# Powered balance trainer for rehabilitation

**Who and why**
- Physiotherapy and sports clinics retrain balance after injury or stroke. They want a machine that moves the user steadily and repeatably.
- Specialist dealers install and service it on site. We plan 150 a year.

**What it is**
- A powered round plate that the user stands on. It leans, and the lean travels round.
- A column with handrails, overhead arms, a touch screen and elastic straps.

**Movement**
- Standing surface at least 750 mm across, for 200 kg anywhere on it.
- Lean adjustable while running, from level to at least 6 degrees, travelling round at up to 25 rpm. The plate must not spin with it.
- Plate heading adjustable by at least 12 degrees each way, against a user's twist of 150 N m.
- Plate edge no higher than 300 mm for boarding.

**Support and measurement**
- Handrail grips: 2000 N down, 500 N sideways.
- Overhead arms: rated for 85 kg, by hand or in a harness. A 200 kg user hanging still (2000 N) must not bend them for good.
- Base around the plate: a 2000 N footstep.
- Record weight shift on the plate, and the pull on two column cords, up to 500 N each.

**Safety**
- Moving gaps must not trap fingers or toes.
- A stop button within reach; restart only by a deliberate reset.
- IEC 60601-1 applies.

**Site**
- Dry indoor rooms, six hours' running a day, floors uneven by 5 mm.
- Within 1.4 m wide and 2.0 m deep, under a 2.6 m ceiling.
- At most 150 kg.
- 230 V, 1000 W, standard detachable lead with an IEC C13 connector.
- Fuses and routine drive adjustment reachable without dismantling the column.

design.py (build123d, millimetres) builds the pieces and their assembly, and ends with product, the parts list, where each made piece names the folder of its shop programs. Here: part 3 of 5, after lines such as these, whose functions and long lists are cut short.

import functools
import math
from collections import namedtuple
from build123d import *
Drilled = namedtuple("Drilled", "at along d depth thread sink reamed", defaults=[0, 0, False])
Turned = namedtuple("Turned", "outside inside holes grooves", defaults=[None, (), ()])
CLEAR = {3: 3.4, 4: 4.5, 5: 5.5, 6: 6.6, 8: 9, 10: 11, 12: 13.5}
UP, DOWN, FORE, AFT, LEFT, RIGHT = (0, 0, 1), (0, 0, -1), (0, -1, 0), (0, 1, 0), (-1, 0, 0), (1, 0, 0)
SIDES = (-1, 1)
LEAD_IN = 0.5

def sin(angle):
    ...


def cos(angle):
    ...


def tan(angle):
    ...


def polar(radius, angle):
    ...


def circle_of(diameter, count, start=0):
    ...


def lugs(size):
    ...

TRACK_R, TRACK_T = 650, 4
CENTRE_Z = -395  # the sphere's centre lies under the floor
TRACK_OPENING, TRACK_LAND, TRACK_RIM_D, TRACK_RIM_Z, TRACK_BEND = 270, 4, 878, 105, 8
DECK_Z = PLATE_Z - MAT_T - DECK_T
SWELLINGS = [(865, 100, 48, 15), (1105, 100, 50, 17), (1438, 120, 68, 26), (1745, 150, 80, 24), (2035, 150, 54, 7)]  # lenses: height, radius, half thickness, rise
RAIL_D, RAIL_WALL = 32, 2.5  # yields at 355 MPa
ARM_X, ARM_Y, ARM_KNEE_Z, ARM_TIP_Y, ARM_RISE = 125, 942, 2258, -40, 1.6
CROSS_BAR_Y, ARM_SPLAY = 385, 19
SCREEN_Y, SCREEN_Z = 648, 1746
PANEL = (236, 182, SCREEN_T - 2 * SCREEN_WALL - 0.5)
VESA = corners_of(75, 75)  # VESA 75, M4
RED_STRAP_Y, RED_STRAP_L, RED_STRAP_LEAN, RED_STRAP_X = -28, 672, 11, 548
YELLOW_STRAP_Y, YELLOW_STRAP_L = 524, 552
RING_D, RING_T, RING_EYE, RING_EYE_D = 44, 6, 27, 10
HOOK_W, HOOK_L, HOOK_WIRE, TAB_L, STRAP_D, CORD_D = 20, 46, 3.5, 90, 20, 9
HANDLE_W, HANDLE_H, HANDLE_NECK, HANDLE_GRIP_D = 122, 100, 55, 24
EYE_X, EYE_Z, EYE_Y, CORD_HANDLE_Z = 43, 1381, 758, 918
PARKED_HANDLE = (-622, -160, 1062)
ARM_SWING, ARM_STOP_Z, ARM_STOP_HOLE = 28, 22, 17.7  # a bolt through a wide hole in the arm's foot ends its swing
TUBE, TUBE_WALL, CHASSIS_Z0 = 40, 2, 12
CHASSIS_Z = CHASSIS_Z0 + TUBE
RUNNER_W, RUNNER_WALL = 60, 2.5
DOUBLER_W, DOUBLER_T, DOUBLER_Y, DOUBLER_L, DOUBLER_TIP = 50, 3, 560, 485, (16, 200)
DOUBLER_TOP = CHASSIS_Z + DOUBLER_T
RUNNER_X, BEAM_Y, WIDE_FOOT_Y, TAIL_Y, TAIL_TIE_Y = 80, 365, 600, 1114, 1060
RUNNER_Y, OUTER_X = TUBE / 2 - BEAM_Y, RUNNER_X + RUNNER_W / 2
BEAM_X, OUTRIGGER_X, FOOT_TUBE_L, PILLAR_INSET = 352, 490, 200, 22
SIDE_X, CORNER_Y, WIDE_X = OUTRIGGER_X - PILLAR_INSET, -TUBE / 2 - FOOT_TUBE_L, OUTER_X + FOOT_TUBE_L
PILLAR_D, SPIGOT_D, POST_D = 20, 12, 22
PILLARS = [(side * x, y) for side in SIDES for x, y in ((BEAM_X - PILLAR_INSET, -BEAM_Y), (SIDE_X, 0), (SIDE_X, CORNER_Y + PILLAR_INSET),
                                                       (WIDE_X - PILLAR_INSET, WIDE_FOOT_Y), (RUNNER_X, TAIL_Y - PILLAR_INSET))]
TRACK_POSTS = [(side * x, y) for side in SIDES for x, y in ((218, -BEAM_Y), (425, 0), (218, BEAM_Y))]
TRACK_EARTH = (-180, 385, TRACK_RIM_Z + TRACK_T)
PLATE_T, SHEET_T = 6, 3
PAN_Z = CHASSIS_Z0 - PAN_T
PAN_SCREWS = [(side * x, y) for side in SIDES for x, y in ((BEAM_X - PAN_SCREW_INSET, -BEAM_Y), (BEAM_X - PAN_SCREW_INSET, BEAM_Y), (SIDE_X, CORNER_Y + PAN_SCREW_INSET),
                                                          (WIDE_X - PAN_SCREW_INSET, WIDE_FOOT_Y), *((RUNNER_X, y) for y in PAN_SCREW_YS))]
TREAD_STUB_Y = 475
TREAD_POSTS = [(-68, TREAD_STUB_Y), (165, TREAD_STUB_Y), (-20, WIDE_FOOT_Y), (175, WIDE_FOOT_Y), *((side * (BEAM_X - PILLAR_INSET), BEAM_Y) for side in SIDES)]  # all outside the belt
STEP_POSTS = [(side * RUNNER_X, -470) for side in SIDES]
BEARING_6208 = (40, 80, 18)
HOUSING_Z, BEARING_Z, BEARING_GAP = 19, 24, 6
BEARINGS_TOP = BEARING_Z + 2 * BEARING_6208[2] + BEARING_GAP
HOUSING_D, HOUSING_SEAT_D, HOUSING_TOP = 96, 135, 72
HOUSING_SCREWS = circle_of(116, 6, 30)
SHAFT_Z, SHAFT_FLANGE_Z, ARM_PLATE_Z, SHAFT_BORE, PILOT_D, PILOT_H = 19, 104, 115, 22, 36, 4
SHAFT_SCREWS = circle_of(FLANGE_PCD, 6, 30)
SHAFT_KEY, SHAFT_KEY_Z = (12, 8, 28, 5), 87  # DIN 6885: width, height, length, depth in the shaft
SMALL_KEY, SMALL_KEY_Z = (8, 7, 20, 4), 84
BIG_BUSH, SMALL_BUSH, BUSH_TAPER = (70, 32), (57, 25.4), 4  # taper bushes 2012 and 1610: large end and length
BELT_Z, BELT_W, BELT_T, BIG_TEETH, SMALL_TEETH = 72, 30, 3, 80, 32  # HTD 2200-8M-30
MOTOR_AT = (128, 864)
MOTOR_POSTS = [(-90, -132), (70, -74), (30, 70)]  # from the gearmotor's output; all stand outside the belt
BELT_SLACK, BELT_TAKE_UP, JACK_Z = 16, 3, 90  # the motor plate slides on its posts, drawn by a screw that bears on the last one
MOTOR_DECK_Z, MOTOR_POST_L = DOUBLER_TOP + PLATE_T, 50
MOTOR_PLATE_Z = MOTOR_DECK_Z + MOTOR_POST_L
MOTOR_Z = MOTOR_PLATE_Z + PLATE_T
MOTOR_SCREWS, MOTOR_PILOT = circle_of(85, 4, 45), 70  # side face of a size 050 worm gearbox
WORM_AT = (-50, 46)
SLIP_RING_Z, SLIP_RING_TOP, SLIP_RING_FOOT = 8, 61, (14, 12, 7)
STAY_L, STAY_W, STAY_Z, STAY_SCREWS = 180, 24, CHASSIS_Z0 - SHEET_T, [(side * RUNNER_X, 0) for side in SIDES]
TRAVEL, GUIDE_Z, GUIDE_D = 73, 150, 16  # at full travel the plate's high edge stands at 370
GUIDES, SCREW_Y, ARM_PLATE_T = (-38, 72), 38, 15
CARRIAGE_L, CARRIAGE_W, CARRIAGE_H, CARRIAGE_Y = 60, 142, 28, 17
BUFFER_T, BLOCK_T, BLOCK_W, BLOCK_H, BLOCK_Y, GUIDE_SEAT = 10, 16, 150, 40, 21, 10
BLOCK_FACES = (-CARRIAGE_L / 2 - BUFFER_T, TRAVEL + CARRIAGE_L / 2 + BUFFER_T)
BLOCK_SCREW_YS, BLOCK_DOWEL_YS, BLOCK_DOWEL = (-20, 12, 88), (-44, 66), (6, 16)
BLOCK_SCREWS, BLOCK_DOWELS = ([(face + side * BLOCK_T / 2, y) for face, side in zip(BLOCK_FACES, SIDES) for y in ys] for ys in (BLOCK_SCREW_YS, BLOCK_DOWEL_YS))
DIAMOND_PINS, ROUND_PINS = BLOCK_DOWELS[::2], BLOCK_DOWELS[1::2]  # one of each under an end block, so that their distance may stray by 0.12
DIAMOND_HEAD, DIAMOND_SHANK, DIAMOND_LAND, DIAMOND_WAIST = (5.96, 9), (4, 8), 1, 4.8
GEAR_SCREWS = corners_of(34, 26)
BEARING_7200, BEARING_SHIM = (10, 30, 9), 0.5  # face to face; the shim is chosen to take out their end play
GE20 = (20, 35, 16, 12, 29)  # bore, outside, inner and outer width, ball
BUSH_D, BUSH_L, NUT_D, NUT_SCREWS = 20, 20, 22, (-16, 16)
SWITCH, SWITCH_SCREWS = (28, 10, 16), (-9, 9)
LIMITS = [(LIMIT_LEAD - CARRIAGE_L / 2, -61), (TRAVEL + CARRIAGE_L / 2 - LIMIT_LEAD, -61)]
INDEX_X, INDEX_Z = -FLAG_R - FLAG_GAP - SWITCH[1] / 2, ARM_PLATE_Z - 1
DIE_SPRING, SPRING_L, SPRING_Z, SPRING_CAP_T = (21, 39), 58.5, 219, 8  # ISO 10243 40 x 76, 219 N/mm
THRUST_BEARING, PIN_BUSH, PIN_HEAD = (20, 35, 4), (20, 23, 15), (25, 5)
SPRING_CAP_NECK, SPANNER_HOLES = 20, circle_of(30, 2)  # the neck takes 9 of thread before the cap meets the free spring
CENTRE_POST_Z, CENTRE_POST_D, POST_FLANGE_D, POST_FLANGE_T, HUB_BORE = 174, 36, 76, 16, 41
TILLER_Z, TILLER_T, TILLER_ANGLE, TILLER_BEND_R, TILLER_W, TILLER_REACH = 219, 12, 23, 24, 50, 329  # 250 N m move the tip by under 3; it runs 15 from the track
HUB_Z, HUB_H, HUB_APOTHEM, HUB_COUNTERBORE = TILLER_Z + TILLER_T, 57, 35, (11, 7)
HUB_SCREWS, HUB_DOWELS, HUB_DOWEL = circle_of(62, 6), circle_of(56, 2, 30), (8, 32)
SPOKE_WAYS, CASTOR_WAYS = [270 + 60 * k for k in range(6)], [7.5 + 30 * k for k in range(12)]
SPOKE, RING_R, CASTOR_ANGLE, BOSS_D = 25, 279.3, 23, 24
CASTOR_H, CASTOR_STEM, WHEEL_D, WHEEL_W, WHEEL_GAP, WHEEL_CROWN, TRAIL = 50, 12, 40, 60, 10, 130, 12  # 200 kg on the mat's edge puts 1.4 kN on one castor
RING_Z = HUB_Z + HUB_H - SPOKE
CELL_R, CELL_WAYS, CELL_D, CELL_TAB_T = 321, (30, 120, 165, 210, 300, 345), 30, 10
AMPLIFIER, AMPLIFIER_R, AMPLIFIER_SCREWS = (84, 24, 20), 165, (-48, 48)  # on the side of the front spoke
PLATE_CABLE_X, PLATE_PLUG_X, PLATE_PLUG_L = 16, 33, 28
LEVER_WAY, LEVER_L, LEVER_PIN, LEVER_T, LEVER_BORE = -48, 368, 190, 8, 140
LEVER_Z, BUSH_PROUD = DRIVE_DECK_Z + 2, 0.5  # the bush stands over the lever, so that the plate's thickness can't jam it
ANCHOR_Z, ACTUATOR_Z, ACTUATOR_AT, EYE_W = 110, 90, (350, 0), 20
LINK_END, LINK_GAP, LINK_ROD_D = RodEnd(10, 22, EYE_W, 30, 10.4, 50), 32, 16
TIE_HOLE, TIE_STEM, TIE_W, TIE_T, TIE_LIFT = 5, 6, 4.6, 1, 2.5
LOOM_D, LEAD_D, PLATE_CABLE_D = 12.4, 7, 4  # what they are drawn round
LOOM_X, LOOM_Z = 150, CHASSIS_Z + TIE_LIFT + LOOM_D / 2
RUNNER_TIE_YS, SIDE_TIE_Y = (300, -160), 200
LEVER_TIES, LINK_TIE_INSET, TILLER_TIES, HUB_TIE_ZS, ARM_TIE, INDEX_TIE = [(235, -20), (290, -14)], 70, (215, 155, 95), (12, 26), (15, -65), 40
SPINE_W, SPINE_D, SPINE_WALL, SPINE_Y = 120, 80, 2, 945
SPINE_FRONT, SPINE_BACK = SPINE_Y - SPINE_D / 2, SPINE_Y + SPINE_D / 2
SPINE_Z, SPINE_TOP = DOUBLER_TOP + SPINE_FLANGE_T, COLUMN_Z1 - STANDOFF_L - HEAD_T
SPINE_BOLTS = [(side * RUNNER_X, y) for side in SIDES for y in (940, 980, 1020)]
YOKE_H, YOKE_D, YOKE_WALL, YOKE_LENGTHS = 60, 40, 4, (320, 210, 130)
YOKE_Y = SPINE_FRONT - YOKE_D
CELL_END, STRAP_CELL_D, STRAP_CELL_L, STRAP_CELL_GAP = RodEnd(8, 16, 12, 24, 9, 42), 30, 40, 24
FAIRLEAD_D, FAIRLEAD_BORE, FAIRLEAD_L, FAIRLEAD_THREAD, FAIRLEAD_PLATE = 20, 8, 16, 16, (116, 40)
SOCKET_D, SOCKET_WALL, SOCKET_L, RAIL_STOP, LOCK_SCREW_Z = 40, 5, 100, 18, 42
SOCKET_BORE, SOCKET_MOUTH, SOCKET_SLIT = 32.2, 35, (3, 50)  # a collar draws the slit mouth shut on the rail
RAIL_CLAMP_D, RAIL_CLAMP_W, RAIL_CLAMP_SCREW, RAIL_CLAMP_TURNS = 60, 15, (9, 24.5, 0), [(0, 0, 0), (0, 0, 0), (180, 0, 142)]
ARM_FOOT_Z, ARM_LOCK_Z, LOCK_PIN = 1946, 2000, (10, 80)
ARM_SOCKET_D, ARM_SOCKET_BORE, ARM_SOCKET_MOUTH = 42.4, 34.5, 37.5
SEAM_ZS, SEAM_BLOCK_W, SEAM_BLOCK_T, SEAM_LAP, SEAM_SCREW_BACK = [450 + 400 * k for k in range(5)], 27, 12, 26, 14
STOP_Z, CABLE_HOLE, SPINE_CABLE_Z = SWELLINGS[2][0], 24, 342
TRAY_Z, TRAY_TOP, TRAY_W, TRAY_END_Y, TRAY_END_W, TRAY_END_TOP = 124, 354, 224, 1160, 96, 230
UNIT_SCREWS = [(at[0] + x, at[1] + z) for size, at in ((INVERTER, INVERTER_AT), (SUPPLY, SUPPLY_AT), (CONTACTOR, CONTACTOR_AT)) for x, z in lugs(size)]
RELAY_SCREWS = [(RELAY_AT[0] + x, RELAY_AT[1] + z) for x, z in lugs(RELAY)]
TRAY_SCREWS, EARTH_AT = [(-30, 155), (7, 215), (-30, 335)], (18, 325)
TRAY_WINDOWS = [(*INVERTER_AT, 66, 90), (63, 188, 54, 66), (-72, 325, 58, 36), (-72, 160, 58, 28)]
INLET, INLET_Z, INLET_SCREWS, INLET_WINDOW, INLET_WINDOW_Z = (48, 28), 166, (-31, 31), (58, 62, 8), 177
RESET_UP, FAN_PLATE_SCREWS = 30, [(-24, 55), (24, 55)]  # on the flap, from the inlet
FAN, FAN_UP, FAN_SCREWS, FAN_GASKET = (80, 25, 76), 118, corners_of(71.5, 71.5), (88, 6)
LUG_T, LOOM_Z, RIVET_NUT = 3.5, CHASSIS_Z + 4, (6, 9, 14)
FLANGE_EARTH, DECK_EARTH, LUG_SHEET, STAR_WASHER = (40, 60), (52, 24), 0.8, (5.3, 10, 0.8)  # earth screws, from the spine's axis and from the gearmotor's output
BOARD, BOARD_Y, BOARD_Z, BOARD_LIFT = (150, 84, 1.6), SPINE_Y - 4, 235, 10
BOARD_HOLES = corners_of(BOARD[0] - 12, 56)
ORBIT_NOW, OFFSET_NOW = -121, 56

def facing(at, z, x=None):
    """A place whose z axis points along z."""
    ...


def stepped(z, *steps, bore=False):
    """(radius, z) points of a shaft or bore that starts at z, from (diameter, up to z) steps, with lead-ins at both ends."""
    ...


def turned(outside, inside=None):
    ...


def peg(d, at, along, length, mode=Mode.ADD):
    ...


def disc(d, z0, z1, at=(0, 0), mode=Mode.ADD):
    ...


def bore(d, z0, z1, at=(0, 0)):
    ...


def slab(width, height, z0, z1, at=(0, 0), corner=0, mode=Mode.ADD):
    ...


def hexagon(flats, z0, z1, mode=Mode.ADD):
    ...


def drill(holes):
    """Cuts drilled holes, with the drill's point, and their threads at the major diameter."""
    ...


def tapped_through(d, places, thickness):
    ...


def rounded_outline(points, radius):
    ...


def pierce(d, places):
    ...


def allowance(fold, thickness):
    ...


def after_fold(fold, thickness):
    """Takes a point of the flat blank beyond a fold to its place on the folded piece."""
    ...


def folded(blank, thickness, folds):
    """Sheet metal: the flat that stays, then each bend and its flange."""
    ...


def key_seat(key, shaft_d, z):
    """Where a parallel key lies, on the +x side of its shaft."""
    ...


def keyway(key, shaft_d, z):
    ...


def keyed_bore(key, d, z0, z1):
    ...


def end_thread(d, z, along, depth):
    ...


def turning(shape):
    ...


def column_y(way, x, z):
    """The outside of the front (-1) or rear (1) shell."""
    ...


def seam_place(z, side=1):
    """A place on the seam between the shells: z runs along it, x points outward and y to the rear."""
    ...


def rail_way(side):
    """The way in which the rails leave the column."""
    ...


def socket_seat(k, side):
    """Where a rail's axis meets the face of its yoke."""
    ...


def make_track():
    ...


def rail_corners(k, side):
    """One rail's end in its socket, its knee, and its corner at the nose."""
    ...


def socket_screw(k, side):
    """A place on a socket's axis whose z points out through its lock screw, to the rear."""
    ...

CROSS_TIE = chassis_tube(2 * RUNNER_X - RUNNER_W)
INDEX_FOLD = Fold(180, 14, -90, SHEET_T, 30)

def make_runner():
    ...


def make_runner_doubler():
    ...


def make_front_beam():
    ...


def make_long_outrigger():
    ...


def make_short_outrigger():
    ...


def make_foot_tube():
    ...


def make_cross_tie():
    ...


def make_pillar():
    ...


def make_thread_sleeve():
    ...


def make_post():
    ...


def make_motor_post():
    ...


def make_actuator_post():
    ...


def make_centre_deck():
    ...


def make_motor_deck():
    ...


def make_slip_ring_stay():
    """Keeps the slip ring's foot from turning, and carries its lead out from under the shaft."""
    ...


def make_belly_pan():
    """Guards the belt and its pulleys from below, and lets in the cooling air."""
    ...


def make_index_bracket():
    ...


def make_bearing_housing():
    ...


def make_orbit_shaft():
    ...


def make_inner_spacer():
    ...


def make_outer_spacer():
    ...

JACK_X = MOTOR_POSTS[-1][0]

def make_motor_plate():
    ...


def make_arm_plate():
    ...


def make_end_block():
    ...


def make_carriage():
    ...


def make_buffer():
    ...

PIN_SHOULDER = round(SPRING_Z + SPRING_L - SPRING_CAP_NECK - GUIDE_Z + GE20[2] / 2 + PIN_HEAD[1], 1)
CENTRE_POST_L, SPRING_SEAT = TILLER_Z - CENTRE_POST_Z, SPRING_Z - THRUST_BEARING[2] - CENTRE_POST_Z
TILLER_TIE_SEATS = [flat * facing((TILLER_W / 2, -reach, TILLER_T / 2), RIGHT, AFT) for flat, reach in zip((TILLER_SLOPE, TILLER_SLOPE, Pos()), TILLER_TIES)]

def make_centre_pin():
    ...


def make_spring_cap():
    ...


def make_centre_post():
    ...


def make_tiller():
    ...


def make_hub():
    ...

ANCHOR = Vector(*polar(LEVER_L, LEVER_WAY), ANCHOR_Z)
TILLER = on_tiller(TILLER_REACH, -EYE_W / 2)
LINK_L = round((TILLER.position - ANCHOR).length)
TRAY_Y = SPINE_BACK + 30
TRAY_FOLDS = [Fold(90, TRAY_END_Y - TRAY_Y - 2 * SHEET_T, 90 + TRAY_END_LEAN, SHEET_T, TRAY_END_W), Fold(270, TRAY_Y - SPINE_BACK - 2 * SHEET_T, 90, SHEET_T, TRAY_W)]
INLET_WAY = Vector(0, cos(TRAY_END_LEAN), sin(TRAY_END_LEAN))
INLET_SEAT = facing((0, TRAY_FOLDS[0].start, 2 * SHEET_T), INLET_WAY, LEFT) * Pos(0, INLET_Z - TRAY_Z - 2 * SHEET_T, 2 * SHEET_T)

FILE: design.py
TRAY_HOLES = ([Drilled((x, SPINE_BACK - TRAY_Y, z - TRAY_Z), AFT, d, 8, thread) for places, d, thread in ((UNIT_SCREWS + RELAY_SCREWS, 3, 6), ([EARTH_AT], 5, 0)) for x, z in places]
              + [Drilled(tuple((INLET_SEAT * Pos(x, 0)).position), tuple(-INLET_WAY), 3, 8, 6) for x in INLET_SCREWS])
FAN_PLATE_HOLES = tapped_through(4, FAN_SCREWS + [(x, y - FAN_UP) for x, y in FAN_PLATE_SCREWS], SHEET_T)


def tray_blank():
    def up_the(fold, z):
        return fold.start + allowance(fold, SHEET_T) + z - TRAY_Z - 2 * SHEET_T

    end, back = TRAY_FOLDS
    half = [(TRAY_W / 2, -up_the(back, TRAY_TOP)), (TRAY_W / 2, 0), (TRAY_END_W / 2, 50), (TRAY_END_W / 2, up_the(end, TRAY_END_TOP))]
    with BuildSketch() as blank:
        add(rounded_outline(half + [(-x, y) for x, y in half[::-1]], 6))
        pierce(CLEAR[6], [(x, -up_the(back, z)) for x, z in TRAY_SCREWS])
        with Locations((0, up_the(end, INLET_Z))):
            RectangleRounded(INLET[0] + 0.6, INLET[1] + 0.6, 2, mode=Mode.SUBTRACT)
            pierce(7.2, [(0, RESET_UP)])
            pierce(CLEAR[4], FAN_PLATE_SCREWS)
        with Locations((0, 3)):  # air for the inverter, and the earth wires
            RectangleRounded(100, 34, 8, mode=Mode.SUBTRACT)
        with Locations((0, 80)):
            RectangleRounded(50, 80, 8, mode=Mode.SUBTRACT)
        for x, z, width, height in TRAY_WINDOWS:
            with Locations((x, -up_the(back, z))):
                RectangleRounded(width, height, 8, mode=Mode.SUBTRACT)
    return blank.face()


def make_tray():
    with BuildPart() as tray:
        folded(tray_blank(), SHEET_T, TRAY_FOLDS)
        drill(TRAY_HOLES)
    return tray.part


def make_fan_plate():
    with BuildPart() as plate:
        slab(TRAY_END_W, 118, 0, SHEET_T, (0, -13), 6)
        bore(FAN[2], 0, SHEET_T)
        drill(FAN_PLATE_HOLES)
    return plate.part


def make_fan_gasket():
    """Leads the fan's air to the cover's vents."""
    with BuildPart() as gasket:
        disc(FAN_GASKET[0], 0, FAN_GASKET[1])
        bore(FAN[2], 0, FAN_GASKET[1])
    return gasket.part


def make_motion_board():
    with BuildPart() as board:
        slab(*BOARD[:2], 0, BOARD[2])
        for at in BOARD_HOLES:
            bore(3.2, 0, BOARD[2], at)
    return board.part


# ======== Bought parts ========
CAP_HEADS = {5: (8.5, 4), 6: (10, 5), 8: (13, 6), 10: (16, 8), 12: (18, 10)}  # ISO 4762: head and key
BUTTON_HEADS = {3: (5.7, 2), 4: (7.6, 2.5), 5: (9.5, 3), 6: (10.5, 4), 8: (14, 5), 10: (17.5, 6)}  # ISO 7380


@functools.cache
def cap_screw(d, length):
    head, key = CAP_HEADS[d]
    with BuildPart() as screw:
        disc(d, -length, 0)
        disc(head, 0, d)
        hexagon(key, d / 2, d, Mode.SUBTRACT)
    return screw.part


@functools.cache
def button_screw(d, length):
    (head, key), high = BUTTON_HEADS[d], 0.55 * d
    with BuildPart() as screw:
        turned([(d / 2, -length), (d / 2, 0), (head / 2, 0), (head / 2, 0.15 * high), (0.45 * head, 0.4 * high), (0.2 * head, high)])
        hexagon(key, high / 3, high, Mode.SUBTRACT)
    return screw.part


def sunk_screw(d, length):
    with BuildPart() as screw:
        turned([(d / 2, -length), (d / 2, -0.62 * d), (1.12 * d, 0)])
        hexagon(0.625 * d, -d / 2, 0, Mode.SUBTRACT)
    return screw.part


@functools.cache
def set_screw(d, length):
    with BuildPart() as screw:
        disc(d, -length, 0)
        hexagon(d / 2, -0.4 * d, 0, Mode.SUBTRACT)
    return screw.part


@functools.cache
def tapping_screw():
    with BuildPart() as screw:
        turned([(0.35, -16), (1.75, -13.2), (1.75, 0), (3.3, 0), (3.3, 1.7), (2.25, 2.9)])
    return screw.part


def shoulder_screw():
    with BuildPart() as screw:
        turned(stepped(-13, (8, 0), (9.96, EYE_W + 0.2), (16, EYE_W + 7)))
        hexagon(5, EYE_W + 3, EYE_W + 7, Mode.SUBTRACT)
    return screw.part


@functools.cache
def nut(d, flats, high, collar=0):
    with BuildPart() as part:
        hexagon(flats, 0, high)
        if collar:
            disc(0.85 * flats, high, high + collar)
        bore(d, 0, high + collar)
    return part.part


@functools.cache
def ring(inner, outer, width):
    with BuildPart() as part:
        disc(outer, 0, width)
        if inner:
            bore(inner, 0, width)
    return part.part


def inner_race(size):
    return ring(size[0], size[0] + 0.32 * (size[1] - size[0]), size[2])


def outer_race(size):
    return ring(size[0] + 0.32 * (size[1] - size[0]) + 0.1, *size[1:])


def circlip(inner, outer, thickness):
    with BuildPart() as clip:
        add(ring(inner, outer, thickness))
        slab(outer, 6, 0, thickness, (outer / 2, 0), mode=Mode.SUBTRACT)
    return clip.part


def parallel_key(key):
    with BuildPart() as part:
        with BuildSketch():
            SlotOverall(key[2] - 0.1, key[0] - 0.02)
        extrude(amount=key[1])
    return part.part


def grommet(hole, length):
    with BuildPart() as bush:
        turned([(hole / 2 + 0.2, -length), (hole / 2 + 0.2, 0), (hole / 2 + 2, 0), (hole / 2 + 2, 1.5)])
        bore(hole - 3, -length, 1.5)
    return bush.part


def hexagon_bolt(d, length, flats, high):
    with BuildPart() as bolt:
        disc(d, -length, 0)
        hexagon(flats, 0, high)
    return bolt.part


def dowel(d, length):
    return turning(Turned(stepped(0, (d, length))))


def diamond_pin():
    """It is pressed in to its shoulder; the head bears only on two lands, toward +x and -x."""
    d, high = DIAMOND_HEAD
    flank = [(BLOCK_DOWEL[0] / 2, DIAMOND_LAND / 2), (0, DIAMOND_WAIST / 2), (-BLOCK_DOWEL[0] / 2, DIAMOND_LAND / 2)]
    with BuildPart() as pin:
        turned(stepped(-DIAMOND_SHANK[1], (DIAMOND_SHANK[0] + 0.02, 0), DIAMOND_HEAD))  # r6 in H7
        with BuildSketch():
            Circle(d)
            Polygon(*flank, *((-x, -y) for x, y in flank), align=None, mode=Mode.SUBTRACT)
        extrude(amount=high, mode=Mode.SUBTRACT)
    return pin.part


def board_spacer():
    with BuildPart() as spacer:
        add(hexagon_bolt(3, 6, 5.5, BOARD_LIFT))
        drill(SPACER_THREADS)
    return spacer.part


def lock_pin():
    d, grip = LOCK_PIN
    with BuildPart() as pin:
        turned(stepped(-8, (d - 0.05, grip), (20, grip + 6), (8, grip + 8)))
    return pin.part


def earth_lug():
    with BuildPart() as lug:
        disc(10, 0, LUG_SHEET)
        slab(12, 4, 0, LUG_SHEET, (6, 0))
        peg(3.8, (8, 0, 2.2), RIGHT, 8)
        bore(5.3, 0, LUG_SHEET)
    return lug.part


def levelling_foot():
    with BuildPart() as foot:
        turned([(24, 0), (24, 3), (12, 5), (5, 5), (5, 35)])
        hexagon(4, 30, 35, Mode.SUBTRACT)
    return foot.part


def tip_radius(teeth):
    return teeth * 8 / (2 * math.pi) - 0.686


def toothed_rim(teeth, z0, z1):
    with BuildSketch(Plane.XY.offset(z0)) as sketch:
        Circle(tip_radius(teeth))
        with PolarLocations(tip_radius(teeth) - 0.8, teeth):
            Circle(2.6, mode=Mode.SUBTRACT)
    extrude(sketch.sketch, z1 - z0)


def bush_outline(bush, z):
    return [(bush[0] / 2, z), (bush[0] / 2 - bush[1] * tan(BUSH_TAPER), z + bush[1])]


def taper_bush(bush, key, shaft_d):
    """Drawn into its pulley, it grips the shaft all round; its two set screws are left out"""
    with BuildPart() as part:
        turned(bush_outline(bush, 0))
        keyed_bore(key, shaft_d, 0, bush[1])
        slab(bush[0], 1.5, 0, bush[1], (-bush[0] / 2, 0), mode=Mode.SUBTRACT)
    return part.part


def flanged_rim(teeth):
    toothed_rim(teeth, -1, BELT_W + 1)
    for z in (-2.5, BELT_W + 1):
        disc(round(2 * tip_radius(teeth) + 8), z, z + 1.5)


def big_pulley():
    with BuildPart() as pulley:
        flanged_rim(BIG_TEETH)
        bore(184, -3, BELT_W + 3)
        disc(186, 14, 22)
        for at in circle_of(134, 6, 30):  # a key reaches the housing's screws through them
            bore(32, 14, 22, at)
        disc(100, 2, BIG_BUSH[1])
        add(turning(Turned(bush_outline(BIG_BUSH, 0))), mode=Mode.SUBTRACT)
    return pulley.part


def small_pulley():
    with BuildPart() as pulley:
        flanged_rim(SMALL_TEETH)
        add(turning(Turned(bush_outline(SMALL_BUSH, -2.5))), mode=Mode.SUBTRACT)
        bore(SMALL_BUSH[0] - 3, SMALL_BUSH[1] - 2.5, BELT_W + 3)
    return pulley.part


def belt():
    far = Vector(*MOTOR_AT)
    way, spread = math.degrees(math.atan2(far.Y, far.X)), math.degrees(math.acos((tip_radius(BIG_TEETH) - tip_radius(SMALL_TEETH)) / far.length))
    with BuildPart() as loop:
        for back, mode in ((BELT_T, Mode.ADD), (0, Mode.SUBTRACT)):
            big = [polar(tip_radius(BIG_TEETH) + back, way + a) for a in (spread, 180, -spread)]
            small = [far + polar(tip_radius(SMALL_TEETH) + back, way + a) for a in (-spread, 0, spread)]
            with BuildSketch():
                with BuildLine():
                    for wrap, following in ((big, small), (small, big)):
                        ThreePointArc(*wrap)
                        Line(wrap[2], following[0])
                make_face()
            extrude(amount=BELT_W, dir=UP, mode=mode)
    return loop.part


def orbit_gearmotor():
    y, z = WORM_AT
    with BuildPart() as unit:
        slab(120, 144, 0, 2 * z, (0, -12), 36)
        disc(MOTOR_PILOT, -3, 0)
        for d, x, length in ((70, -30, 40), (105, -68, 12), (126, -80, 170), (134, -250, 66), (58, -316, 14)):  # neck, flange, motor, brake, encoder
            peg(d, (x, y, z), LEFT, length)
        with BuildSketch(Plane((-92, y, z), z_dir=LEFT)):
            with PolarLocations(64, 24):
                Rectangle(10, 3)
        extrude(amount=150)
        slab(80, 76, z + 55, z + 100, (-150, y), 8)
        bore(30.1, -3, 2 * z)
        drill(GEARBOX_THREADS)
    return unit.part


def orbit_output():
    tip = BELT_Z - 2 - MOTOR_Z
    with BuildPart() as shaft:
        turned(stepped(tip, (25, tip + BELT_W + 4.5), (30, 2 * WORM_AT[1])))
        keyway(SMALL_KEY, 25, SMALL_KEY_Z - MOTOR_Z)
        drill(OUTPUT_THREADS)
    return shaft.part


def slip_ring_stator():
    neck = SHAFT_Z - SLIP_RING_Z - 0.2
    with BuildPart() as stator:
        slab(*SLIP_RING_FOOT[:2], 0, SLIP_RING_FOOT[2], corner=1.5)
        disc(16, SLIP_RING_FOOT[2], neck)
        disc(10, neck, 46)
    return stator.part


def offset_gearmotor():
    with BuildPart() as unit:
        slab(56, 40, -50, 0, corner=8)
        disc(66, -50, -14, (0, 10))
        peg(56, (-25, 20, -34), LEFT, 120)
        bore(16.1, -40, -3)
        bore(14.1, -3, 0)
        drill(OFFSET_MOTOR_THREADS)
    return unit.part


def offset_output():
    with BuildPart() as hub:
        disc(16, -39.9, -3.1)
        disc(14, -3.1, 0)
        bore(10, -24, 0)
        slab(8, 2, -24, 0, (0, 5))
    return hub.part


def lead_screw():
    span = BLOCK_FACES[1] - BLOCK_FACES[0]
    with BuildPart() as screw:
        turned(stepped(-BLOCK_T - 22, (9.98, -BLOCK_T + 2), (10.01, 0), (15, 3), (12, span - 3), (15, span - BEARING_SHIM), (10.01, span + BEARING_7200[2])))
        slab(10, 2, -BLOCK_T - 22, -BLOCK_T + 2, (0, 5), mode=Mode.SUBTRACT)
    return screw.part


def lead_nut():
    with BuildPart() as part:
        disc(NUT_D - 0.1, -30, 0)
        slab(42, 24, 0, 5, corner=8)
        bore(12.1, -30, 5)
        for x in NUT_SCREWS:
            bore(CLEAR[4], 0, 5, (x, 0))
    return part.part

def swivel_race():
    with BuildPart() as race:
        Cylinder(GE20[1] / 2, GE20[3])
        Sphere(GE20[4] / 2 + 0.05, mode=Mode.SUBTRACT)
    return race.part


def swivel_ball():
    with BuildPart() as ball:
        Sphere(GE20[4] / 2)
        Box(40, 40, GE20[2], mode=Mode.INTERSECT)
        bore(GE20[0], -10, 10)
    return ball.part


def proximity_switch():
    """It senses through the round face in its +y side."""
    with BuildPart() as switch:
        slab(*SWITCH[:2], 0, SWITCH[2], corner=1)
        peg(10, (0, SWITCH[1] / 2, SWITCH[2] / 2), FORE, 0.2, Mode.SUBTRACT)
        for x in SWITCH_SCREWS:
            bore(CLEAR[3], 0, SWITCH[2], (x, 0))
    return switch.part


TREAD_W, TREAD_OFFSET = (WHEEL_W - WHEEL_GAP) / 2, (WHEEL_W + WHEEL_GAP) / 4
AXLE_R = math.sqrt((TRACK_R + WHEEL_CROWN) ** 2 - TREAD_OFFSET ** 2) - WHEEL_CROWN + WHEEL_D / 2
WHEEL_Z = math.sqrt(AXLE_R ** 2 - TRAIL ** 2) - TRACK_R


def castor_fork():
    with BuildPart() as fork:
        with BuildSketch(Plane.XZ):
            add(rounded_outline([(-16, CASTOR_H - 3), (TRAIL - 8, WHEEL_Z - 10), (TRAIL + 11, WHEEL_Z - 10), (16, CASTOR_H - 3)], 2))
        extrude(amount=WHEEL_GAP / 2 - 0.2, both=True)
        peg(10.1, (TRAIL, -WHEEL_GAP, WHEEL_Z), AFT, 2 * WHEEL_GAP, Mode.SUBTRACT)
        disc(42, CASTOR_H - 8, CASTOR_H)
        disc(10, CASTOR_H, CASTOR_H + CASTOR_STEM)
    return fork.part


def castor_wheel():
    edge = WHEEL_D / 2 - TREAD_W ** 2 / (8 * WHEEL_CROWN)
    with BuildPart() as twin:
        with BuildSketch(Plane.XZ):
            with BuildLine():
                ThreePointArc((edge, 0), (WHEEL_D / 2, TREAD_W / 2), (edge, TREAD_W))
                Polyline((edge, TREAD_W), (5, TREAD_W), (5, WHEEL_W / 2), (0, WHEEL_W / 2), (0, 0), (edge, 0))
            make_face()
        revolve(axis=Axis.Z)
        mirror(about=Plane.XY.offset(WHEEL_W / 2))
    return twin.part


def plate_cell():
    with BuildPart() as cell:
        turned(stepped(0, (CELL_D, DECK_Z - RING_Z)))
        drill(PLATE_CELL_THREADS)
    return cell.part


def cell_amplifier():
    with BuildPart() as unit:
        slab(AMPLIFIER[0] + 24, AMPLIFIER[1], 0, LUG_T, corner=4)
        slab(*AMPLIFIER[:2], LUG_T, AMPLIFIER[2], corner=4)
        disc(10, AMPLIFIER[2], AMPLIFIER[2] + PLATE_PLUG_L, (PLATE_PLUG_X, 0))  # M8 plug
        for x in AMPLIFIER_SCREWS:
            bore(4, 0, LUG_T, (x, 0))
    return unit.part


def lever_bush():
    with BuildPart() as bush:
        disc(150, 0, 2)
        disc(LEVER_BORE, 2, 2 + LEVER_T + BUSH_PROUD)
        bore(HOUSING_SEAT_D, 0, 2 + LEVER_T + BUSH_PROUD)
    return bush.part


def actuator_case():
    with BuildPart() as case:
        slab(32, 20, -EYE_W / 2, EYE_W / 2, (6, 0), 9)
        slab(42, 76, -20, 20, (36, 18), 6)
        peg(30, (50, 0, 0), RIGHT, 145)
        peg(36, (50, 36, 0), RIGHT, 78)
        peg(20.1, (40, 0, 0), RIGHT, 160, Mode.SUBTRACT)
        bore(10, -EYE_W, EYE_W)
    return case.part


def actuator_rod():
    with BuildPart() as rod:
        peg(20, (-14, 0, 0), LEFT, 150)
        slab(30, 17, -EYE_W / 2 + 0.1, EYE_W / 2 - 0.1, (-4, 0), 5)
        peg(20, (20, 0, 0), LEFT, 200, Mode.INTERSECT)
        disc(20, -EYE_W / 2, EYE_W / 2)
        bore(10, -EYE_W, EYE_W)
    return rod.part


def rod_end(size):
    with BuildPart() as end:
        Cylinder(size.head / 2, size.head_width)
        peg(size.thread, (0, 0, 0), RIGHT, size.length)
        Sphere(size.ball / 2 + 0.05, mode=Mode.SUBTRACT)
    return end.part


def rod_end_ball(size):
    with BuildPart() as ball:
        Sphere(size.ball / 2)
        Box(size.head, size.head, size.ball_width, mode=Mode.INTERSECT)
        Cylinder(size.thread / 2 + 1.5, size.ball_width)
        bore(size.thread + 0.05, -size.ball, size.ball)
    return ball.part


def rail_clamp():
    with BuildPart() as clamp:
        Cylinder(RAIL_CLAMP_D / 2, RAIL_CLAMP_W)
        bore(SOCKET_D, -RAIL_CLAMP_W, RAIL_CLAMP_W)
        slab(SOCKET_SLIT[0], RAIL_CLAMP_D, -RAIL_CLAMP_W, RAIL_CLAMP_W, (0, RAIL_CLAMP_D / 2), mode=Mode.SUBTRACT)
        peg(10.5, RAIL_CLAMP_SCREW, RIGHT, RAIL_CLAMP_D, Mode.SUBTRACT)
        peg(CLEAR[6], RAIL_CLAMP_SCREW, LEFT, RAIL_CLAMP_SCREW[0], Mode.SUBTRACT)
        drill(RAIL_CLAMP_THREADS)
    return clamp.part


def fairlead():
    with BuildPart() as bush:
        turned([(FAIRLEAD_THREAD / 2, -PLATE_T - 1), (FAIRLEAD_THREAD / 2, 0), (FAIRLEAD_D / 2, 0), (FAIRLEAD_D / 2, FAIRLEAD_L)])
        bore(FAIRLEAD_BORE, -FAIRLEAD_L, FAIRLEAD_L)
        for k, radius in ((0, 4.8), (-1, 1)):
            fillet(bush.edges().group_by(Axis.Z)[-1].sort_by(SortBy.LENGTH)[k], radius)
        for side in SIDES:
            slab(2, FAIRLEAD_D, 1, 7, (side * FAIRLEAD_D / 2, 0), mode=Mode.SUBTRACT)
    return bush.part


@functools.cache
def push_tie(d):
    """A cable tie on a stem that is pushed into a hole, without its barbs"""
    middle = (-TIE_W / 2, 0, TIE_LIFT + d / 2)
    with BuildPart() as tie:
        turned(stepped(-TIE_STEM, (TIE_HOLE + 0.2, 0), (2 * TIE_HOLE, TIE_LIFT - 0.2)))
        peg(d + 2 * TIE_T, middle, RIGHT, TIE_W)
        peg(d, middle, RIGHT, TIE_W, Mode.SUBTRACT)
    return tie.part


def band(room):
    """A plain cable tie round an outline, without its head"""
    with BuildPart() as tie:
        with BuildSketch():
            add(room)
            offset(amount=TIE_T)
            add(room, mode=Mode.SUBTRACT)
        extrude(amount=TIE_W / 2, both=True)
    return tie.part


def link_tie():
    far = Vector((LINK_ROD_D + PLATE_CABLE_D) / 2, 0)
    spread = math.degrees(math.acos((LINK_ROD_D - PLATE_CABLE_D) / 2 / far.X))
    rod = [polar(LINK_ROD_D / 2, a) for a in (spread, 180, -spread)]
    lead = [far + polar(PLATE_CABLE_D / 2, a) for a in (-spread, 0, spread)]
    with BuildSketch() as room:
        with BuildLine():
            for wrap, following in ((rod, lead), (lead, rod)):
                ThreePointArc(*wrap)
                Line(wrap[2], following[0])
        make_face()
    return band(room.sketch)


def hub_tie():
    corners = circle_of(2 * HUB_APOTHEM / cos(30), 6, 300)
    with BuildSketch() as room:
        Polygon(*corners, *((PLATE_CABLE_X + side * PLATE_CABLE_D / 3, -HUB_APOTHEM - PLATE_CABLE_D - 0.3) for side in SIDES), align=None)
    return band(room.sketch)


def tray_unit(size, fins=0):
    """An inverter, supply, contactor or relay on its fixing lugs."""
    with BuildPart() as unit:
        slab(*size[:2], 0, LUG_T, corner=2)
        slab(size[0], size[1] - 22, LUG_T, size[2], corner=2)
        for at in lugs(size):
            bore(CLEAR[3], 0, LUG_T, at)
        for k in range(fins):
            slab(5, size[1], LUG_T + 2, 24, (9 * (k - (fins - 1) / 2), 0), mode=Mode.SUBTRACT)
    return unit.part


def cooling_fan():
    size, depth, throat = FAN
    with BuildPart() as fan:
        slab(size, size, 0, depth, corner=4)
        bore(throat, 0, depth)
        disc(34, 0, depth - 2)
        for width, height in ((size, 3), (3, size)):
            slab(width, height, 0, 3)
        with Locations(*(Rot(0, 0, 360 * k / 7) * Pos(26, 0, 14) * Rot(40, 0, 0) for k in range(7))):
            Box(21, 20, 1.2)
        for at in FAN_SCREWS:
            bore(CLEAR[4], 0, depth, at)
    return fan.part


def reset_button():
    with BuildPart() as button:
        turned(stepped(-14, (9.5, -SHEET_T), (7, 3), (4, 8)))
        slab(6, 0.6, -19, -14)
    return button.part


def mains_inlet():
    with BuildPart() as inlet:
        slab(*INLET, -45, 0, corner=2)
        slab(72, 34, 0, 3, corner=4)
        slab(24.5, 16.5, -14, 3, (-9, 0), 2, Mode.SUBTRACT)  # IEC 60320 C14
        slab(11, 19, 3, 7, (15, 0), 1)
        for x in INLET_SCREWS:
            bore(CLEAR[3], 0, 3, (x, 0))
    return inlet.part


def strap_cell():
    with BuildPart() as cell:
        turned(stepped(0, (STRAP_CELL_D, STRAP_CELL_L)))
        drill(STRAP_CELL_THREADS)
    return cell.part


def eye_bolt():
    with BuildPart() as bolt:
        turned([(4, -13), (4, 0), (10, 0), (10, 2), (6, 6)])
        with Locations(Pos(0, 0, 18) * Rot(0, 90, 0)):
            Torus(13, 3.5)
    return bolt.part


def harness_eye():
    """Screws into an arm's plug, and takes one strap of the harness"""
    with BuildPart() as bolt:
        turned([(4, -12), (4, 0), (12.5, 0), (12.5, 5), (8, 9)])
        with Locations(Pos(0, 0, 21) * Rot(0, 90, 0)):
            Torus(14, 4)
    return bolt.part


def stop_button():
    with BuildPart() as button:
        turned([(11, -45), (11, 0), (14, 0), (14, 3), (9, 3), (9, 9), (15, 9), (15, 15), (10, 19)])
    return button.part


def half_collar(way):
    """Half of a split collar round the handrail, with an ear on each side"""
    peg(RAIL_D + 12, (-12, 0, 0), RIGHT, 24)
    slab(24, 60, -RAIL_STOP_EAR, RAIL_STOP_EAR)
    peg(RAIL_D + 0.4, (-20, 0, 0), RIGHT, 40, Mode.SUBTRACT)
    split(bisect_by=Plane((0, 0, 0), z_dir=(0, 0, way)))


def rail_stop():
    """A stop button on the inner half of its collar"""
    with BuildPart() as unit:
        half_collar(1)
        turned([(20, RAIL_D / 2 + 2), (20, 52), (9, 52), (9, 58), (15, 58), (15, 64), (10, 68)])
        bore(8, 0, 26)
        drill(RAIL_STOP_BOLTS)
    return unit.part


def rail_stop_cap():
    with BuildPart() as cap:
        half_collar(-1)
        for hole in RAIL_STOP_BOLTS:
            bore(CLEAR[4], -RAIL_STOP_EAR, 0, hole.at[:2])
        drill(RAIL_STOP_THREADS)
    return cap.part


def panel_computer():
    with BuildPart() as panel:
        slab(*PANEL[:2], -PANEL[2], 0, corner=4)
        drill(PANEL_THREADS)
    return panel.part


def ball_knob():
    with BuildPart() as knob:
        turned(stepped(0, (8, 18), (16, 30)))
        with Locations((0, 0, 40)):
            Sphere(15)
    return knob.part


def snap_hook():
    r, drop = HOOK_W / 2, HOOK_L - HOOK_W
    with BuildPart() as hook:
        with Locations(Rot(90, 0, 0)):
            Torus(r, HOOK_WIRE / 2)
        split(bisect_by=Plane.XY)
        disc(HOOK_WIRE, -drop / 2, 0, (r, 0))
        mirror(about=Plane.XY.offset(-drop / 2))
    return hook.part


def strap_tab():
    with BuildPart() as tab:
        slab(4, STRAP_D, -20, 7)
        turned([(STRAP_D / 2, -TAB_L), (STRAP_D / 2 + 2, -TAB_L + 6), (STRAP_D / 2 + 2, -24), (5, -10)])
        peg(6, (-5, 0, 0), RIGHT, 10, Mode.SUBTRACT)
    return tab.part


@functools.cache
def handle_loop(neck, width):
    with BuildPart() as loop:
        with BuildSketch(Plane.XZ):
            add(rounded_outline([(-HANDLE_W / 2 - 10, -5), (HANDLE_W / 2 + 10, -5), (0, HANDLE_H + 10)], 8))
            add(rounded_outline([(-HANDLE_W / 2 + 6, 5), (HANDLE_W / 2 - 6, 5), (0, HANDLE_H - 6)], 2), mode=Mode.SUBTRACT)
        extrude(amount=width / 2, both=True)
        slab(HANDLE_W - 30, 30, -6, 6, mode=Mode.SUBTRACT)
        peg(8, (-HANDLE_W / 2 + 10, 0, 0), RIGHT, HANDLE_W - 20)
        disc(width + 3, HANDLE_H - 6, HANDLE_H + neck)
    return loop.part


RAIL_CLAMP_THREADS = [Drilled((-SOCKET_SLIT[0] / 2, *RAIL_CLAMP_SCREW[1:]), LEFT, 6, 22, 20)]
RAIL_STOP_THREADS = [Drilled((x, 0, -RAIL_D / 2 - 6), UP, 3, 8, 6) for x in (-6, 6)]
RAIL_STOP_EAR, RAIL_STOP_BOLTS = 12, [Drilled((0, y, 0), UP, 4, 10, 9) for y in (-25, 25)]
GEARBOX_THREADS = [Drilled((*at, 0), UP, 8, 16, 14) for at in MOTOR_SCREWS]
OUTPUT_THREADS = [end_thread(10, BELT_Z - 2 - MOTOR_Z, UP, 22)]
OFFSET_MOTOR_THREADS = [Drilled((*at, 0), DOWN, 5, 14, 12) for at in GEAR_SCREWS]
PLATE_CELL_THREADS = [Drilled((0, 0, 0), UP, 8, 12.5, 12), Drilled((0, 0, DECK_Z - RING_Z), DOWN, 8, 14.5, 14)]
STRAP_CELL_THREADS = [Drilled((0, 0, 0), UP, 8, 20.5, 20), Drilled((0, 0, STRAP_CELL_L), DOWN, 8, 15.1, 15)]
PANEL_THREADS = [Drilled((*at, 0), DOWN, 4, 10, 8) for at in VESA]
SPACER_THREADS = [Drilled((0, 0, BOARD_LIFT), DOWN, 3, 7.5, 6)]


CENTRE = Vector(0, 0, CENTRE_Z)
TILT_NOW = math.degrees(math.atan(OFFSET_NOW / (GUIDE_Z - CENTRE_Z)))


def plate_pose():
    """The plate leans about the sphere's centre, and turns as far as the link to the swing lever lets it."""
    low, high = -40, 40
    for _ in range(40):
        spin = (low + high) / 2
        pose = Pos(CENTRE) * Rot(0, 0, ORBIT_NOW) * Rot(0, TILT_NOW, 0) * Rot(0, 0, spin - ORBIT_NOW) * Pos(-CENTRE)
        low, high = (spin, high) if ((pose * TILLER).position - ANCHOR).length > LINK_L else (low, spin)
    return pose


def spot(place, x=0, y=0, z=0):
    return list((place * Pos(x, y, z)).position)


def way_of(place, way=UP):
    return list((place * Pos(*way)).position - place.position)


def upright(places, z, frame=Pos()):
    return [frame * Pos(*at, z) for at in places]


def on_tray(at, lift=0):
    return facing((at[0], SPINE_BACK + SHEET_T + lift, at[1]), AFT, LEFT)


def socket_place(k, side):
    way = rail_way(side)
    return facing(socket_seat(k, side), way, Vector(AFT) - way * way.Y)


def strap_places(k, leg, y, side, lean):
    """The ring on a rail, the snap hook in it, and the strap's tab on the hook."""
    a, b = rail_corners(k, side)[leg:leg + 2]
    way = (b - a).normalized()
    collar_at = facing(a + way * ((y - a.Y) / way.Y), way, Vector(DOWN) + way * way.Z)
    hook = Pos(*spot(collar_at, RING_EYE + HOOK_W / 2 + 1.7)) * Rot(0, side * lean, 0) * Rot(0, 0, math.degrees(math.atan2(way.Y, way.X)))
    return collar_at * Pos(0, 0, -RING_T / 2), hook, hook * Pos(0, 0, HOOK_W / 2 - HOOK_L - 1)


if __name__ == "__main__":
    FLIP = Rot(180, 0, 0)
    turn, plate, lever, motor = Rot(0, 0, ORBIT_NOW), plate_pose(), Rot(0, 0, LEVER_WAY), Pos(*MOTOR_AT)
    normal, outward, inward = way_of(plate), way_of(turn, RIGHT), way_of(turn, LEFT)

    def lying(x, y, way):
        return facing((x, y, CHASSIS_Z0 + TUBE / 2), way, Vector(way).cross(Vector(UP)))

    def on_arm(x, y=0):
        return turn * facing((x, y, GUIDE_Z), RIGHT, AFT)

    inner_face, outer_face = BLOCK_FACES
    swivel = spot(turn, OFFSET_NOW, 0, GUIDE_Z)
    gear = on_arm(inner_face - BLOCK_T, SCREW_Y)
    castors = [plate * Pos(CENTRE) * Rot(0, 0, way) * Rot(0, CASTOR_ANGLE, 0) * Pos(0, 0, TRACK_R) for way in CASTOR_WAYS]
    pin = facing(swivel, normal) * Pos(0, 0, -GE20[2] / 2 - PIN_HEAD[1])
    spring_ends = [plate * Pos(0, 0, SPRING_Z), pin * Pos(0, 0, PIN_SHOULDER + SPRING_CAP_NECK)]
    tiller = plate * TILLER
    link_way = (tiller.position - ANCHOR).normalized()
    rod_ends = [facing(at, up - link_way * up.dot(link_way), link_way * way) for at, up, way in ((ANCHOR, Vector(UP), 1), (tiller.position, Vector(way_of(tiller)), -1))]
    link = facing(ANCHOR, link_way)
    actuator_ends = [Vector(*ACTUATOR_AT, ACTUATOR_Z), Vector(*polar(LEVER_PIN, LEVER_WAY), ACTUATOR_Z)]
    stroke = (actuator_ends[1] - actuator_ends[0]).normalized()
    actuator = facing(actuator_ends[0], UP, stroke)
    amplifier = plate * facing((SPOKE / 2, -AMPLIFIER_R, RING_Z + SPOKE / 2), RIGHT, AFT)
    switches = upright(LIMITS, ARM_PLATE_Z + ARM_PLATE_T, turn) + [Pos(INDEX_X, 0, INDEX_Z) * Rot(0, 0, -90)]
    roots = [(k, side) for side in SIDES for k in range(3)]
    rail_screws = [socket_screw(k, side) for k, side in roots]
    yoke_middles = [Pos(0, YOKE_Y + YOKE_D / 2, socket_seat(k, 1).Z) for k in range(3)]
    cell_balls = [facing((side * EYE_X, YOKE_Y + YOKE_D / 2, EYE_Z), UP, FORE) for side in SIDES]
    strap_cells = [place * facing((STRAP_CELL_GAP, 0, 0), RIGHT, AFT) for place in cell_balls]
    index_bracket = Pos(INDEX_X, 0, INDEX_Z - SHEET_T)
    loom_ties = [facing((x, y, CHASSIS_Z), UP, way) for x, y, way in ((-LOOM_X, WIDE_FOOT_Y, FORE), (-LOOM_X, BEAM_Y, FORE), (-RUNNER_X, RUNNER_TIE_YS[0], RIGHT))]
    lead_ties = [facing((RUNNER_X, RUNNER_TIE_YS[0], CHASSIS_Z), UP, RIGHT), facing((RUNNER_W / 2 - RUNNER_X, SIDE_TIE_Y, CHASSIS_Z0 + TUBE / 2), RIGHT, FORE),
                 facing((-LOOM_X, 0, CHASSIS_Z), UP, FORE)]
    small_ties = [facing((-RUNNER_X, RUNNER_TIE_YS[1], CHASSIS_Z), UP, RIGHT), index_bracket * after_fold(INDEX_FOLD, SHEET_T) * facing((-INDEX_TIE, 0, SHEET_T), UP, AFT),
                  *upright(LEVER_TIES, LEVER_Z + LEVER_T, lever), *(plate * Pos(0, 0, TILLER_Z) * seat for seat in TILLER_TIE_SEATS), turn * Pos(*ARM_TIE, ARM_PLATE_Z + ARM_PLATE_T)]
    link_ties = [rod_ends[0] * facing((along, 0, 0), RIGHT, FORE) for along in (LINK_TIE_INSET, LINK_L - LINK_TIE_INSET)]
    arm_way = Vector(0, -cos(ARM_RISE), sin(ARM_RISE))

    def on_overhead(x, y):
        return facing((x, y, ARM_KNEE_Z + (ARM_Y - y) * tan(ARM_RISE)), arm_way, RIGHT)

    spine_holes = [facing((side * SPINE_W / 2, SPINE_Y, SPINE_CABLE_Z), (side, 0, 0)) for side in SIDES] + [facing((0, SPINE_FRONT, z), FORE) for z in (STOP_Z, SCREEN_Z)]
    arm_stops = [Pos(side * ARM_X, ARM_Y, ARM_FOOT_Z + ARM_STOP_Z) * Rot(0, 0, side * ARM_SWING / 2) * facing((0, ARM_SOCKET_D / 2, 0), AFT) for side in SIDES]
    seams = [[seam_place(z, side) for side in SIDES] for z in SEAM_ZS]
    bar = on_overhead(0, CROSS_BAR_Y) * Pos(0, -0.2)
    screen = facing((0, SCREEN_Y, SCREEN_Z), AFT, RIGHT)
    inlet = Pos(0, TRAY_Y, TRAY_Z) * INLET_SEAT
    fan = inlet * Pos(0, FAN_UP, -2 * SHEET_T)
    board = facing((-SPINE_W / 2 - BOARD_LIFT, BOARD_Y, BOARD_Z), LEFT, UP)
    earths = [Pos(0, SPINE_Y) * Pos(*FLANGE_EARTH, SPINE_Z) * Rot(0, 0, 180), motor * Pos(*DECK_EARTH, MOTOR_DECK_Z) * Rot(0, 0, 90), Pos(*TRACK_EARTH) * Rot(0, 0, 100)]
    earth_nut_t = 4.7
    first_nut = STAR_WASHER[2] + LUG_SHEET  # the supply's earth has a nut of its own, under the three bonding wires
    second_washer = first_nut + earth_nut_t + 3 * LUG_SHEET
    stud_lugs = [on_tray(EARTH_AT, STAR_WASHER[2]) * Rot(0, 0, 150)] + [on_tray(EARTH_AT, first_nut + earth_nut_t + k * LUG_SHEET) * Rot(0, 0, way) for k, way in enumerate((275, 230, 320))]
    stop_y = column_y(-1, 0, STOP_Z) - SWELLINGS[2][3]
    straps = [strap_places(1, 1, RED_STRAP_Y, side, RED_STRAP_LEAN) for side in SIDES] + [strap_places(2, 0, YELLOW_STRAP_Y, side, 0) for side in SIDES]
    red_handles = [Pos(side * RED_STRAP_X, tab.position.Y, ring_at.position.Z - RED_STRAP_L + 10) * Rot(0, 0, -42) for side, (ring_at, _, tab) in zip(SIDES, straps)]
    yellow_handles = [Pos(tab.position.X, tab.position.Y, ring_at.position.Z - YELLOW_STRAP_L + 10) * Rot(0, 0, twist) for twist, (ring_at, _, tab) in zip((105, -10), straps[2:])]
    cord_handles = [Pos(side * 100, EYE_Y - 60, CORD_HANDLE_Z) * Rot(0, 0, twist) for side, twist in zip(SIDES, (-20, 25))] + [Pos(*PARKED_HANDLE) * Rot(0, 0, 90)]
    handle_ends = [place * Pos(0, 0, HANDLE_H + neck - 3) for places, neck in ((red_handles + yellow_handles, HANDLE_NECK), (cord_handles, HANDLE_NECK / 2)) for place in places]
    cord_tops = [Pos(side * EYE_X, EYE_Y - 9, EYE_Z - 24) * Rot(-16, 0, 0) for side in SIDES]

    assembly = Compound(children=[
        *[lying(side * RUNNER_X, RUNNER_Y, AFT) * make_runner() for side in SIDES],  # Runner
        *[Pos(side * RUNNER_X, DOUBLER_Y, z) * make_runner_doubler() for z in (CHASSIS_Z, CHASSIS_Z0 - DOUBLER_T) for side in SIDES],  # Runner doubler
        lying(-BEAM_X, -BEAM_Y, RIGHT) * make_front_beam(),  # Front beam-1
        *[lying(side * OUTER_X, 0, (side, 0, 0)) * make_long_outrigger() for side in SIDES],  # Long outrigger
        *[lying(side * OUTER_X, BEAM_Y, (side, 0, 0)) * make_short_outrigger() for side in SIDES],  # Short outrigger
        *[place * make_foot_tube() for side in SIDES for place in (lying(side * SIDE_X, -TUBE / 2, FORE), lying(side * OUTER_X, WIDE_FOOT_Y, (side, 0, 0)))],  # Foot tube
        *[lying(-CROSS_TIE.length / 2, y, RIGHT) * make_cross_tie() for y in (BEAM_Y, WIDE_FOOT_Y, TAIL_TIE_Y)],  # Cross tie
        *[lying(side * RUNNER_X, RUNNER_Y - TUBE, FORE) * make_cross_tie() for side in SIDES],  # Cross tie
        lying(OUTER_X, TREAD_STUB_Y, RIGHT) * make_cross_tie(),  # Cross tie-6
        *[place * make_pillar() for place in upright(PILLARS, CHASSIS_Z0)],  # Pillar
        *[place * make_thread_sleeve() for place in upright(SPINE_BOLTS, CHASSIS_Z0)],  # Thread sleeve
        *[place * make_post() for place in upright(TRACK_POSTS + TREAD_POSTS + STEP_POSTS, CHASSIS_Z)],  # Post
        *[place * make_motor_post() for place in upright(MOTOR_POSTS, MOTOR_DECK_Z, motor)],  # Motor post
        Pos(*ACTUATOR_AT, CHASSIS_Z0) * make_actuator_post(),  # Actuator post-1
        Pos(0, 0, CHASSIS_Z) * make_centre_deck(),  # Centre deck-1
        Pos(*MOTOR_AT, DOUBLER_TOP) * make_motor_deck(),  # Motor deck-1
        Pos(0, 0, STAY_Z) * make_slip_ring_stay(),  # Slip ring stay-1
        *[place * FLIP * button_screw(4, 8) for place in upright(STAY_SCREWS, STAY_Z)],  # Stay screw
        index_bracket * make_index_bracket(),  # Index bracket-1
        *[place * levelling_foot() for place in upright(PILLARS, 0)],  # Levelling foot
        Pos(0, 0, PAN_Z) * make_belly_pan(),  # Belly pan-1
        *[place * FLIP * button_screw(4, 8) for place in upright(PAN_SCREWS, PAN_Z)],  # Pan screw

        Pos(0, 0, HOUSING_Z) * make_bearing_housing(),  # Bearing housing-1
        *[place * cap_screw(6, 20) for place in upright(HOUSING_SCREWS, HOUSING_TOP)],  # Housing screw
        *[Pos(0, 0, z) * outer_race(BEARING_6208) for z in (BEARING_Z, BEARINGS_TOP - BEARING_6208[2])],  # Orbit bearing outer
        *[Pos(0, 0, z) * inner_race(BEARING_6208) for z in (BEARING_Z, BEARINGS_TOP - BEARING_6208[2])],  # Orbit bearing inner
        *[Pos(0, 0, z) * make_inner_spacer() for z in (BEARING_Z + BEARING_6208[2], BEARINGS_TOP)],  # Inner spacer
        Pos(0, 0, BEARING_Z + BEARING_6208[2]) * make_outer_spacer(),  # Outer spacer-1
        Pos(0, 0, BEARING_Z - 2.5) * circlip(72, 83.5, 2.5),  # Housing circlip-1
        Pos(0, 0, BEARING_Z - 1.75) * circlip(37.5, 47, 1.75),  # Shaft circlip-1
        turn * Pos(0, 0, SHAFT_Z) * make_orbit_shaft(),  # Orbit shaft-1
        turn * key_seat(SHAFT_KEY, BEARING_6208[0], SHAFT_KEY_Z) * parallel_key(SHAFT_KEY),  # Shaft key-1
        turn * Pos(0, 0, BELT_Z) * big_pulley(),  # Big pulley-1
        turn * Pos(0, 0, BELT_Z) * taper_bush(BIG_BUSH, SHAFT_KEY, BEARING_6208[0]),  # Big taper bush-1
        Pos(0, 0, SLIP_RING_Z) * slip_ring_stator(),  # Slip ring stator-1
        Pos(0, 0, SHAFT_Z) * ring(10.1, SHAFT_BORE - 0.1, SLIP_RING_TOP - SHAFT_Z),  # Slip ring rotor-1
        motor * Pos(JACK_X, 0, MOTOR_PLATE_Z) * make_motor_plate(),  # Motor plate-1
        motor * facing((JACK_X, MOTOR_POSTS[-1][1] + POST_D / 2 + 45, JACK_Z), AFT) * hexagon_bolt(8, 45, 13, 5.3),  # Jack screw-1
        Pos(*MOTOR_AT, MOTOR_Z) * orbit_gearmotor(),  # Orbit gearmotor-1
        Pos(*MOTOR_AT, MOTOR_Z) * orbit_output(),  # Orbit gearmotor output-1
        motor * key_seat(SMALL_KEY, 25, SMALL_KEY_Z) * parallel_key(SMALL_KEY),  # Small key-1
        Pos(*MOTOR_AT, BELT_Z) * small_pulley(),  # Small pulley-1
        Pos(*MOTOR_AT, BELT_Z - 2.5) * taper_bush(SMALL_BUSH, SMALL_KEY, 24.99),  # Small taper bush-1
        *[place * FLIP * button_screw(8, 16) for place in upright(MOTOR_SCREWS, MOTOR_PLATE_Z, motor)],  # Gearbox screw
        *[place * button_screw(8, 20) for place in upright(MOTOR_POSTS, MOTOR_Z, motor)],  # Motor plate screw
        Pos(0, 0, BELT_Z) * belt(),  # Belt-1

        turn * Pos(0, 0, ARM_PLATE_Z) * make_arm_plate(),  # Arm plate-1
        *[place * button_screw(8, 25) for place in upright(SHAFT_SCREWS, ARM_PLATE_Z + ARM_PLATE_T, turn)],  # Arm plate screw
        *[place * dowel(*BLOCK_DOWEL) for place in upright(ROUND_PINS, ARM_PLATE_Z + ARM_PLATE_T - BLOCK_DOWEL[1] / 2, turn)],  # Block dowel
        *[place * diamond_pin() for place in upright(DIAMOND_PINS, ARM_PLATE_Z + ARM_PLATE_T, turn)],  # Diamond pin
        on_arm(inner_face - BLOCK_T) * make_end_block(),  # End block-1
        on_arm(outer_face + BLOCK_T) * FLIP * make_end_block(),  # End block-2
        *[place * cap_screw(6, 55) for place in upright(BLOCK_SCREWS, GUIDE_Z + BLOCK_H / 2, turn)],  # Block screw
        *[on_arm(inner_face - GUIDE_SEAT + 0.1, y) * ring(0, GUIDE_D - 0.02, outer_face - inner_face + 2 * GUIDE_SEAT - 0.2) for y in GUIDES],  # Guide rod
        *[on_arm(x, y) * make_buffer() for x in (inner_face, outer_face - BUFFER_T) for y in GUIDES],  # Buffer
        *[on_arm(x, SCREW_Y) * outer_race(BEARING_7200) for x in (inner_face - BEARING_7200[2], outer_face)],  # Screw bearing outer
        *[on_arm(x, SCREW_Y) * inner_race(BEARING_7200) for x in (inner_face - BEARING_7200[2], outer_face)],  # Screw bearing inner
        on_arm(inner_face, SCREW_Y) * lead_screw(),  # Lead screw-1
        on_arm(outer_face - BEARING_SHIM, SCREW_Y) * ring(10.1, 16, BEARING_SHIM),  # Bearing shim-1
        gear * offset_gearmotor(),  # Offset gearmotor-1
        gear * offset_output(),  # Offset gearmotor output-1
        *[place * button_screw(5, 25) for place in upright(GEAR_SCREWS, BLOCK_T, gear)],  # Offset motor screw
        on_arm(OFFSET_NOW - CARRIAGE_L / 2) * make_carriage(),  # Carriage-1

        *[on_arm(OFFSET_NOW + x, y) * ring(GUIDE_D + 0.05, BUSH_D + 0.05, BUSH_L) for x in (-CARRIAGE_L / 2, CARRIAGE_L / 2 - BUSH_L) for y in GUIDES],  # Guide bush
        on_arm(OFFSET_NOW + CARRIAGE_L / 2, SCREW_Y) * lead_nut(),  # Lead nut-1
        *[on_arm(OFFSET_NOW + CARRIAGE_L / 2 + 5, SCREW_Y + y) * button_screw(4, 12) for y in NUT_SCREWS],  # Lead nut screw
        Pos(*swivel) * swivel_race(),  # Swivel race-1
        facing(swivel, normal) * swivel_ball(),  # Swivel ball-1
        *[place * proximity_switch() for place in switches],  # Proximity switch
        *[place * Pos(x, 0, SWITCH[2]) * button_screw(3, 25) for place in switches for x in SWITCH_SCREWS],  # Switch screw

        pin * make_centre_pin(),  # Centre pin-1
        plate * Pos(0, 0, CENTRE_POST_Z) * make_centre_post(),  # Centre post-1
        *[plate * Pos(0, 0, CENTRE_POST_Z + z) * ring(PIN_BUSH[0] + 0.02, PIN_BUSH[1] + 0.05, PIN_BUSH[2]) for z in (LEAD_IN, SPRING_SEAT - PIN_BUSH[2] - LEAD_IN)],  # Pin bush
        *[place * dowel(*HUB_DOWEL) for place in upright(HUB_DOWELS, TILLER_Z + (TILLER_T - HUB_DOWEL[1]) / 2, plate)],  # Hub dowel
        plate * Pos(0, 0, TILLER_Z) * make_tiller(),  # Tiller-1
        Pos() * make_track(),  # Track-1
        *[place * button_screw(8, 16) for place in upright(TRACK_POSTS, TRACK_RIM_Z + TRACK_T)],  # Track screw
        plate * Pos(0, 0, HUB_Z) * make_hub(),  # Hub-1
        *[place * cap_screw(6, 80) for place in upright(HUB_SCREWS, HUB_Z + HUB_H - HUB_COUNTERBORE[1], plate)],  # Hub screw
        spring_ends[0] * FLIP * ring(THRUST_BEARING[0] + 0.2, *THRUST_BEARING[1:]),  # Thrust bearing-1
        spring_ends[0] * ring(*DIE_SPRING, (spring_ends[1].position - spring_ends[0].position).length),  # Centre spring-1
        pin * Pos(0, 0, PIN_SHOULDER) * make_spring_cap(),  # Spring cap-1
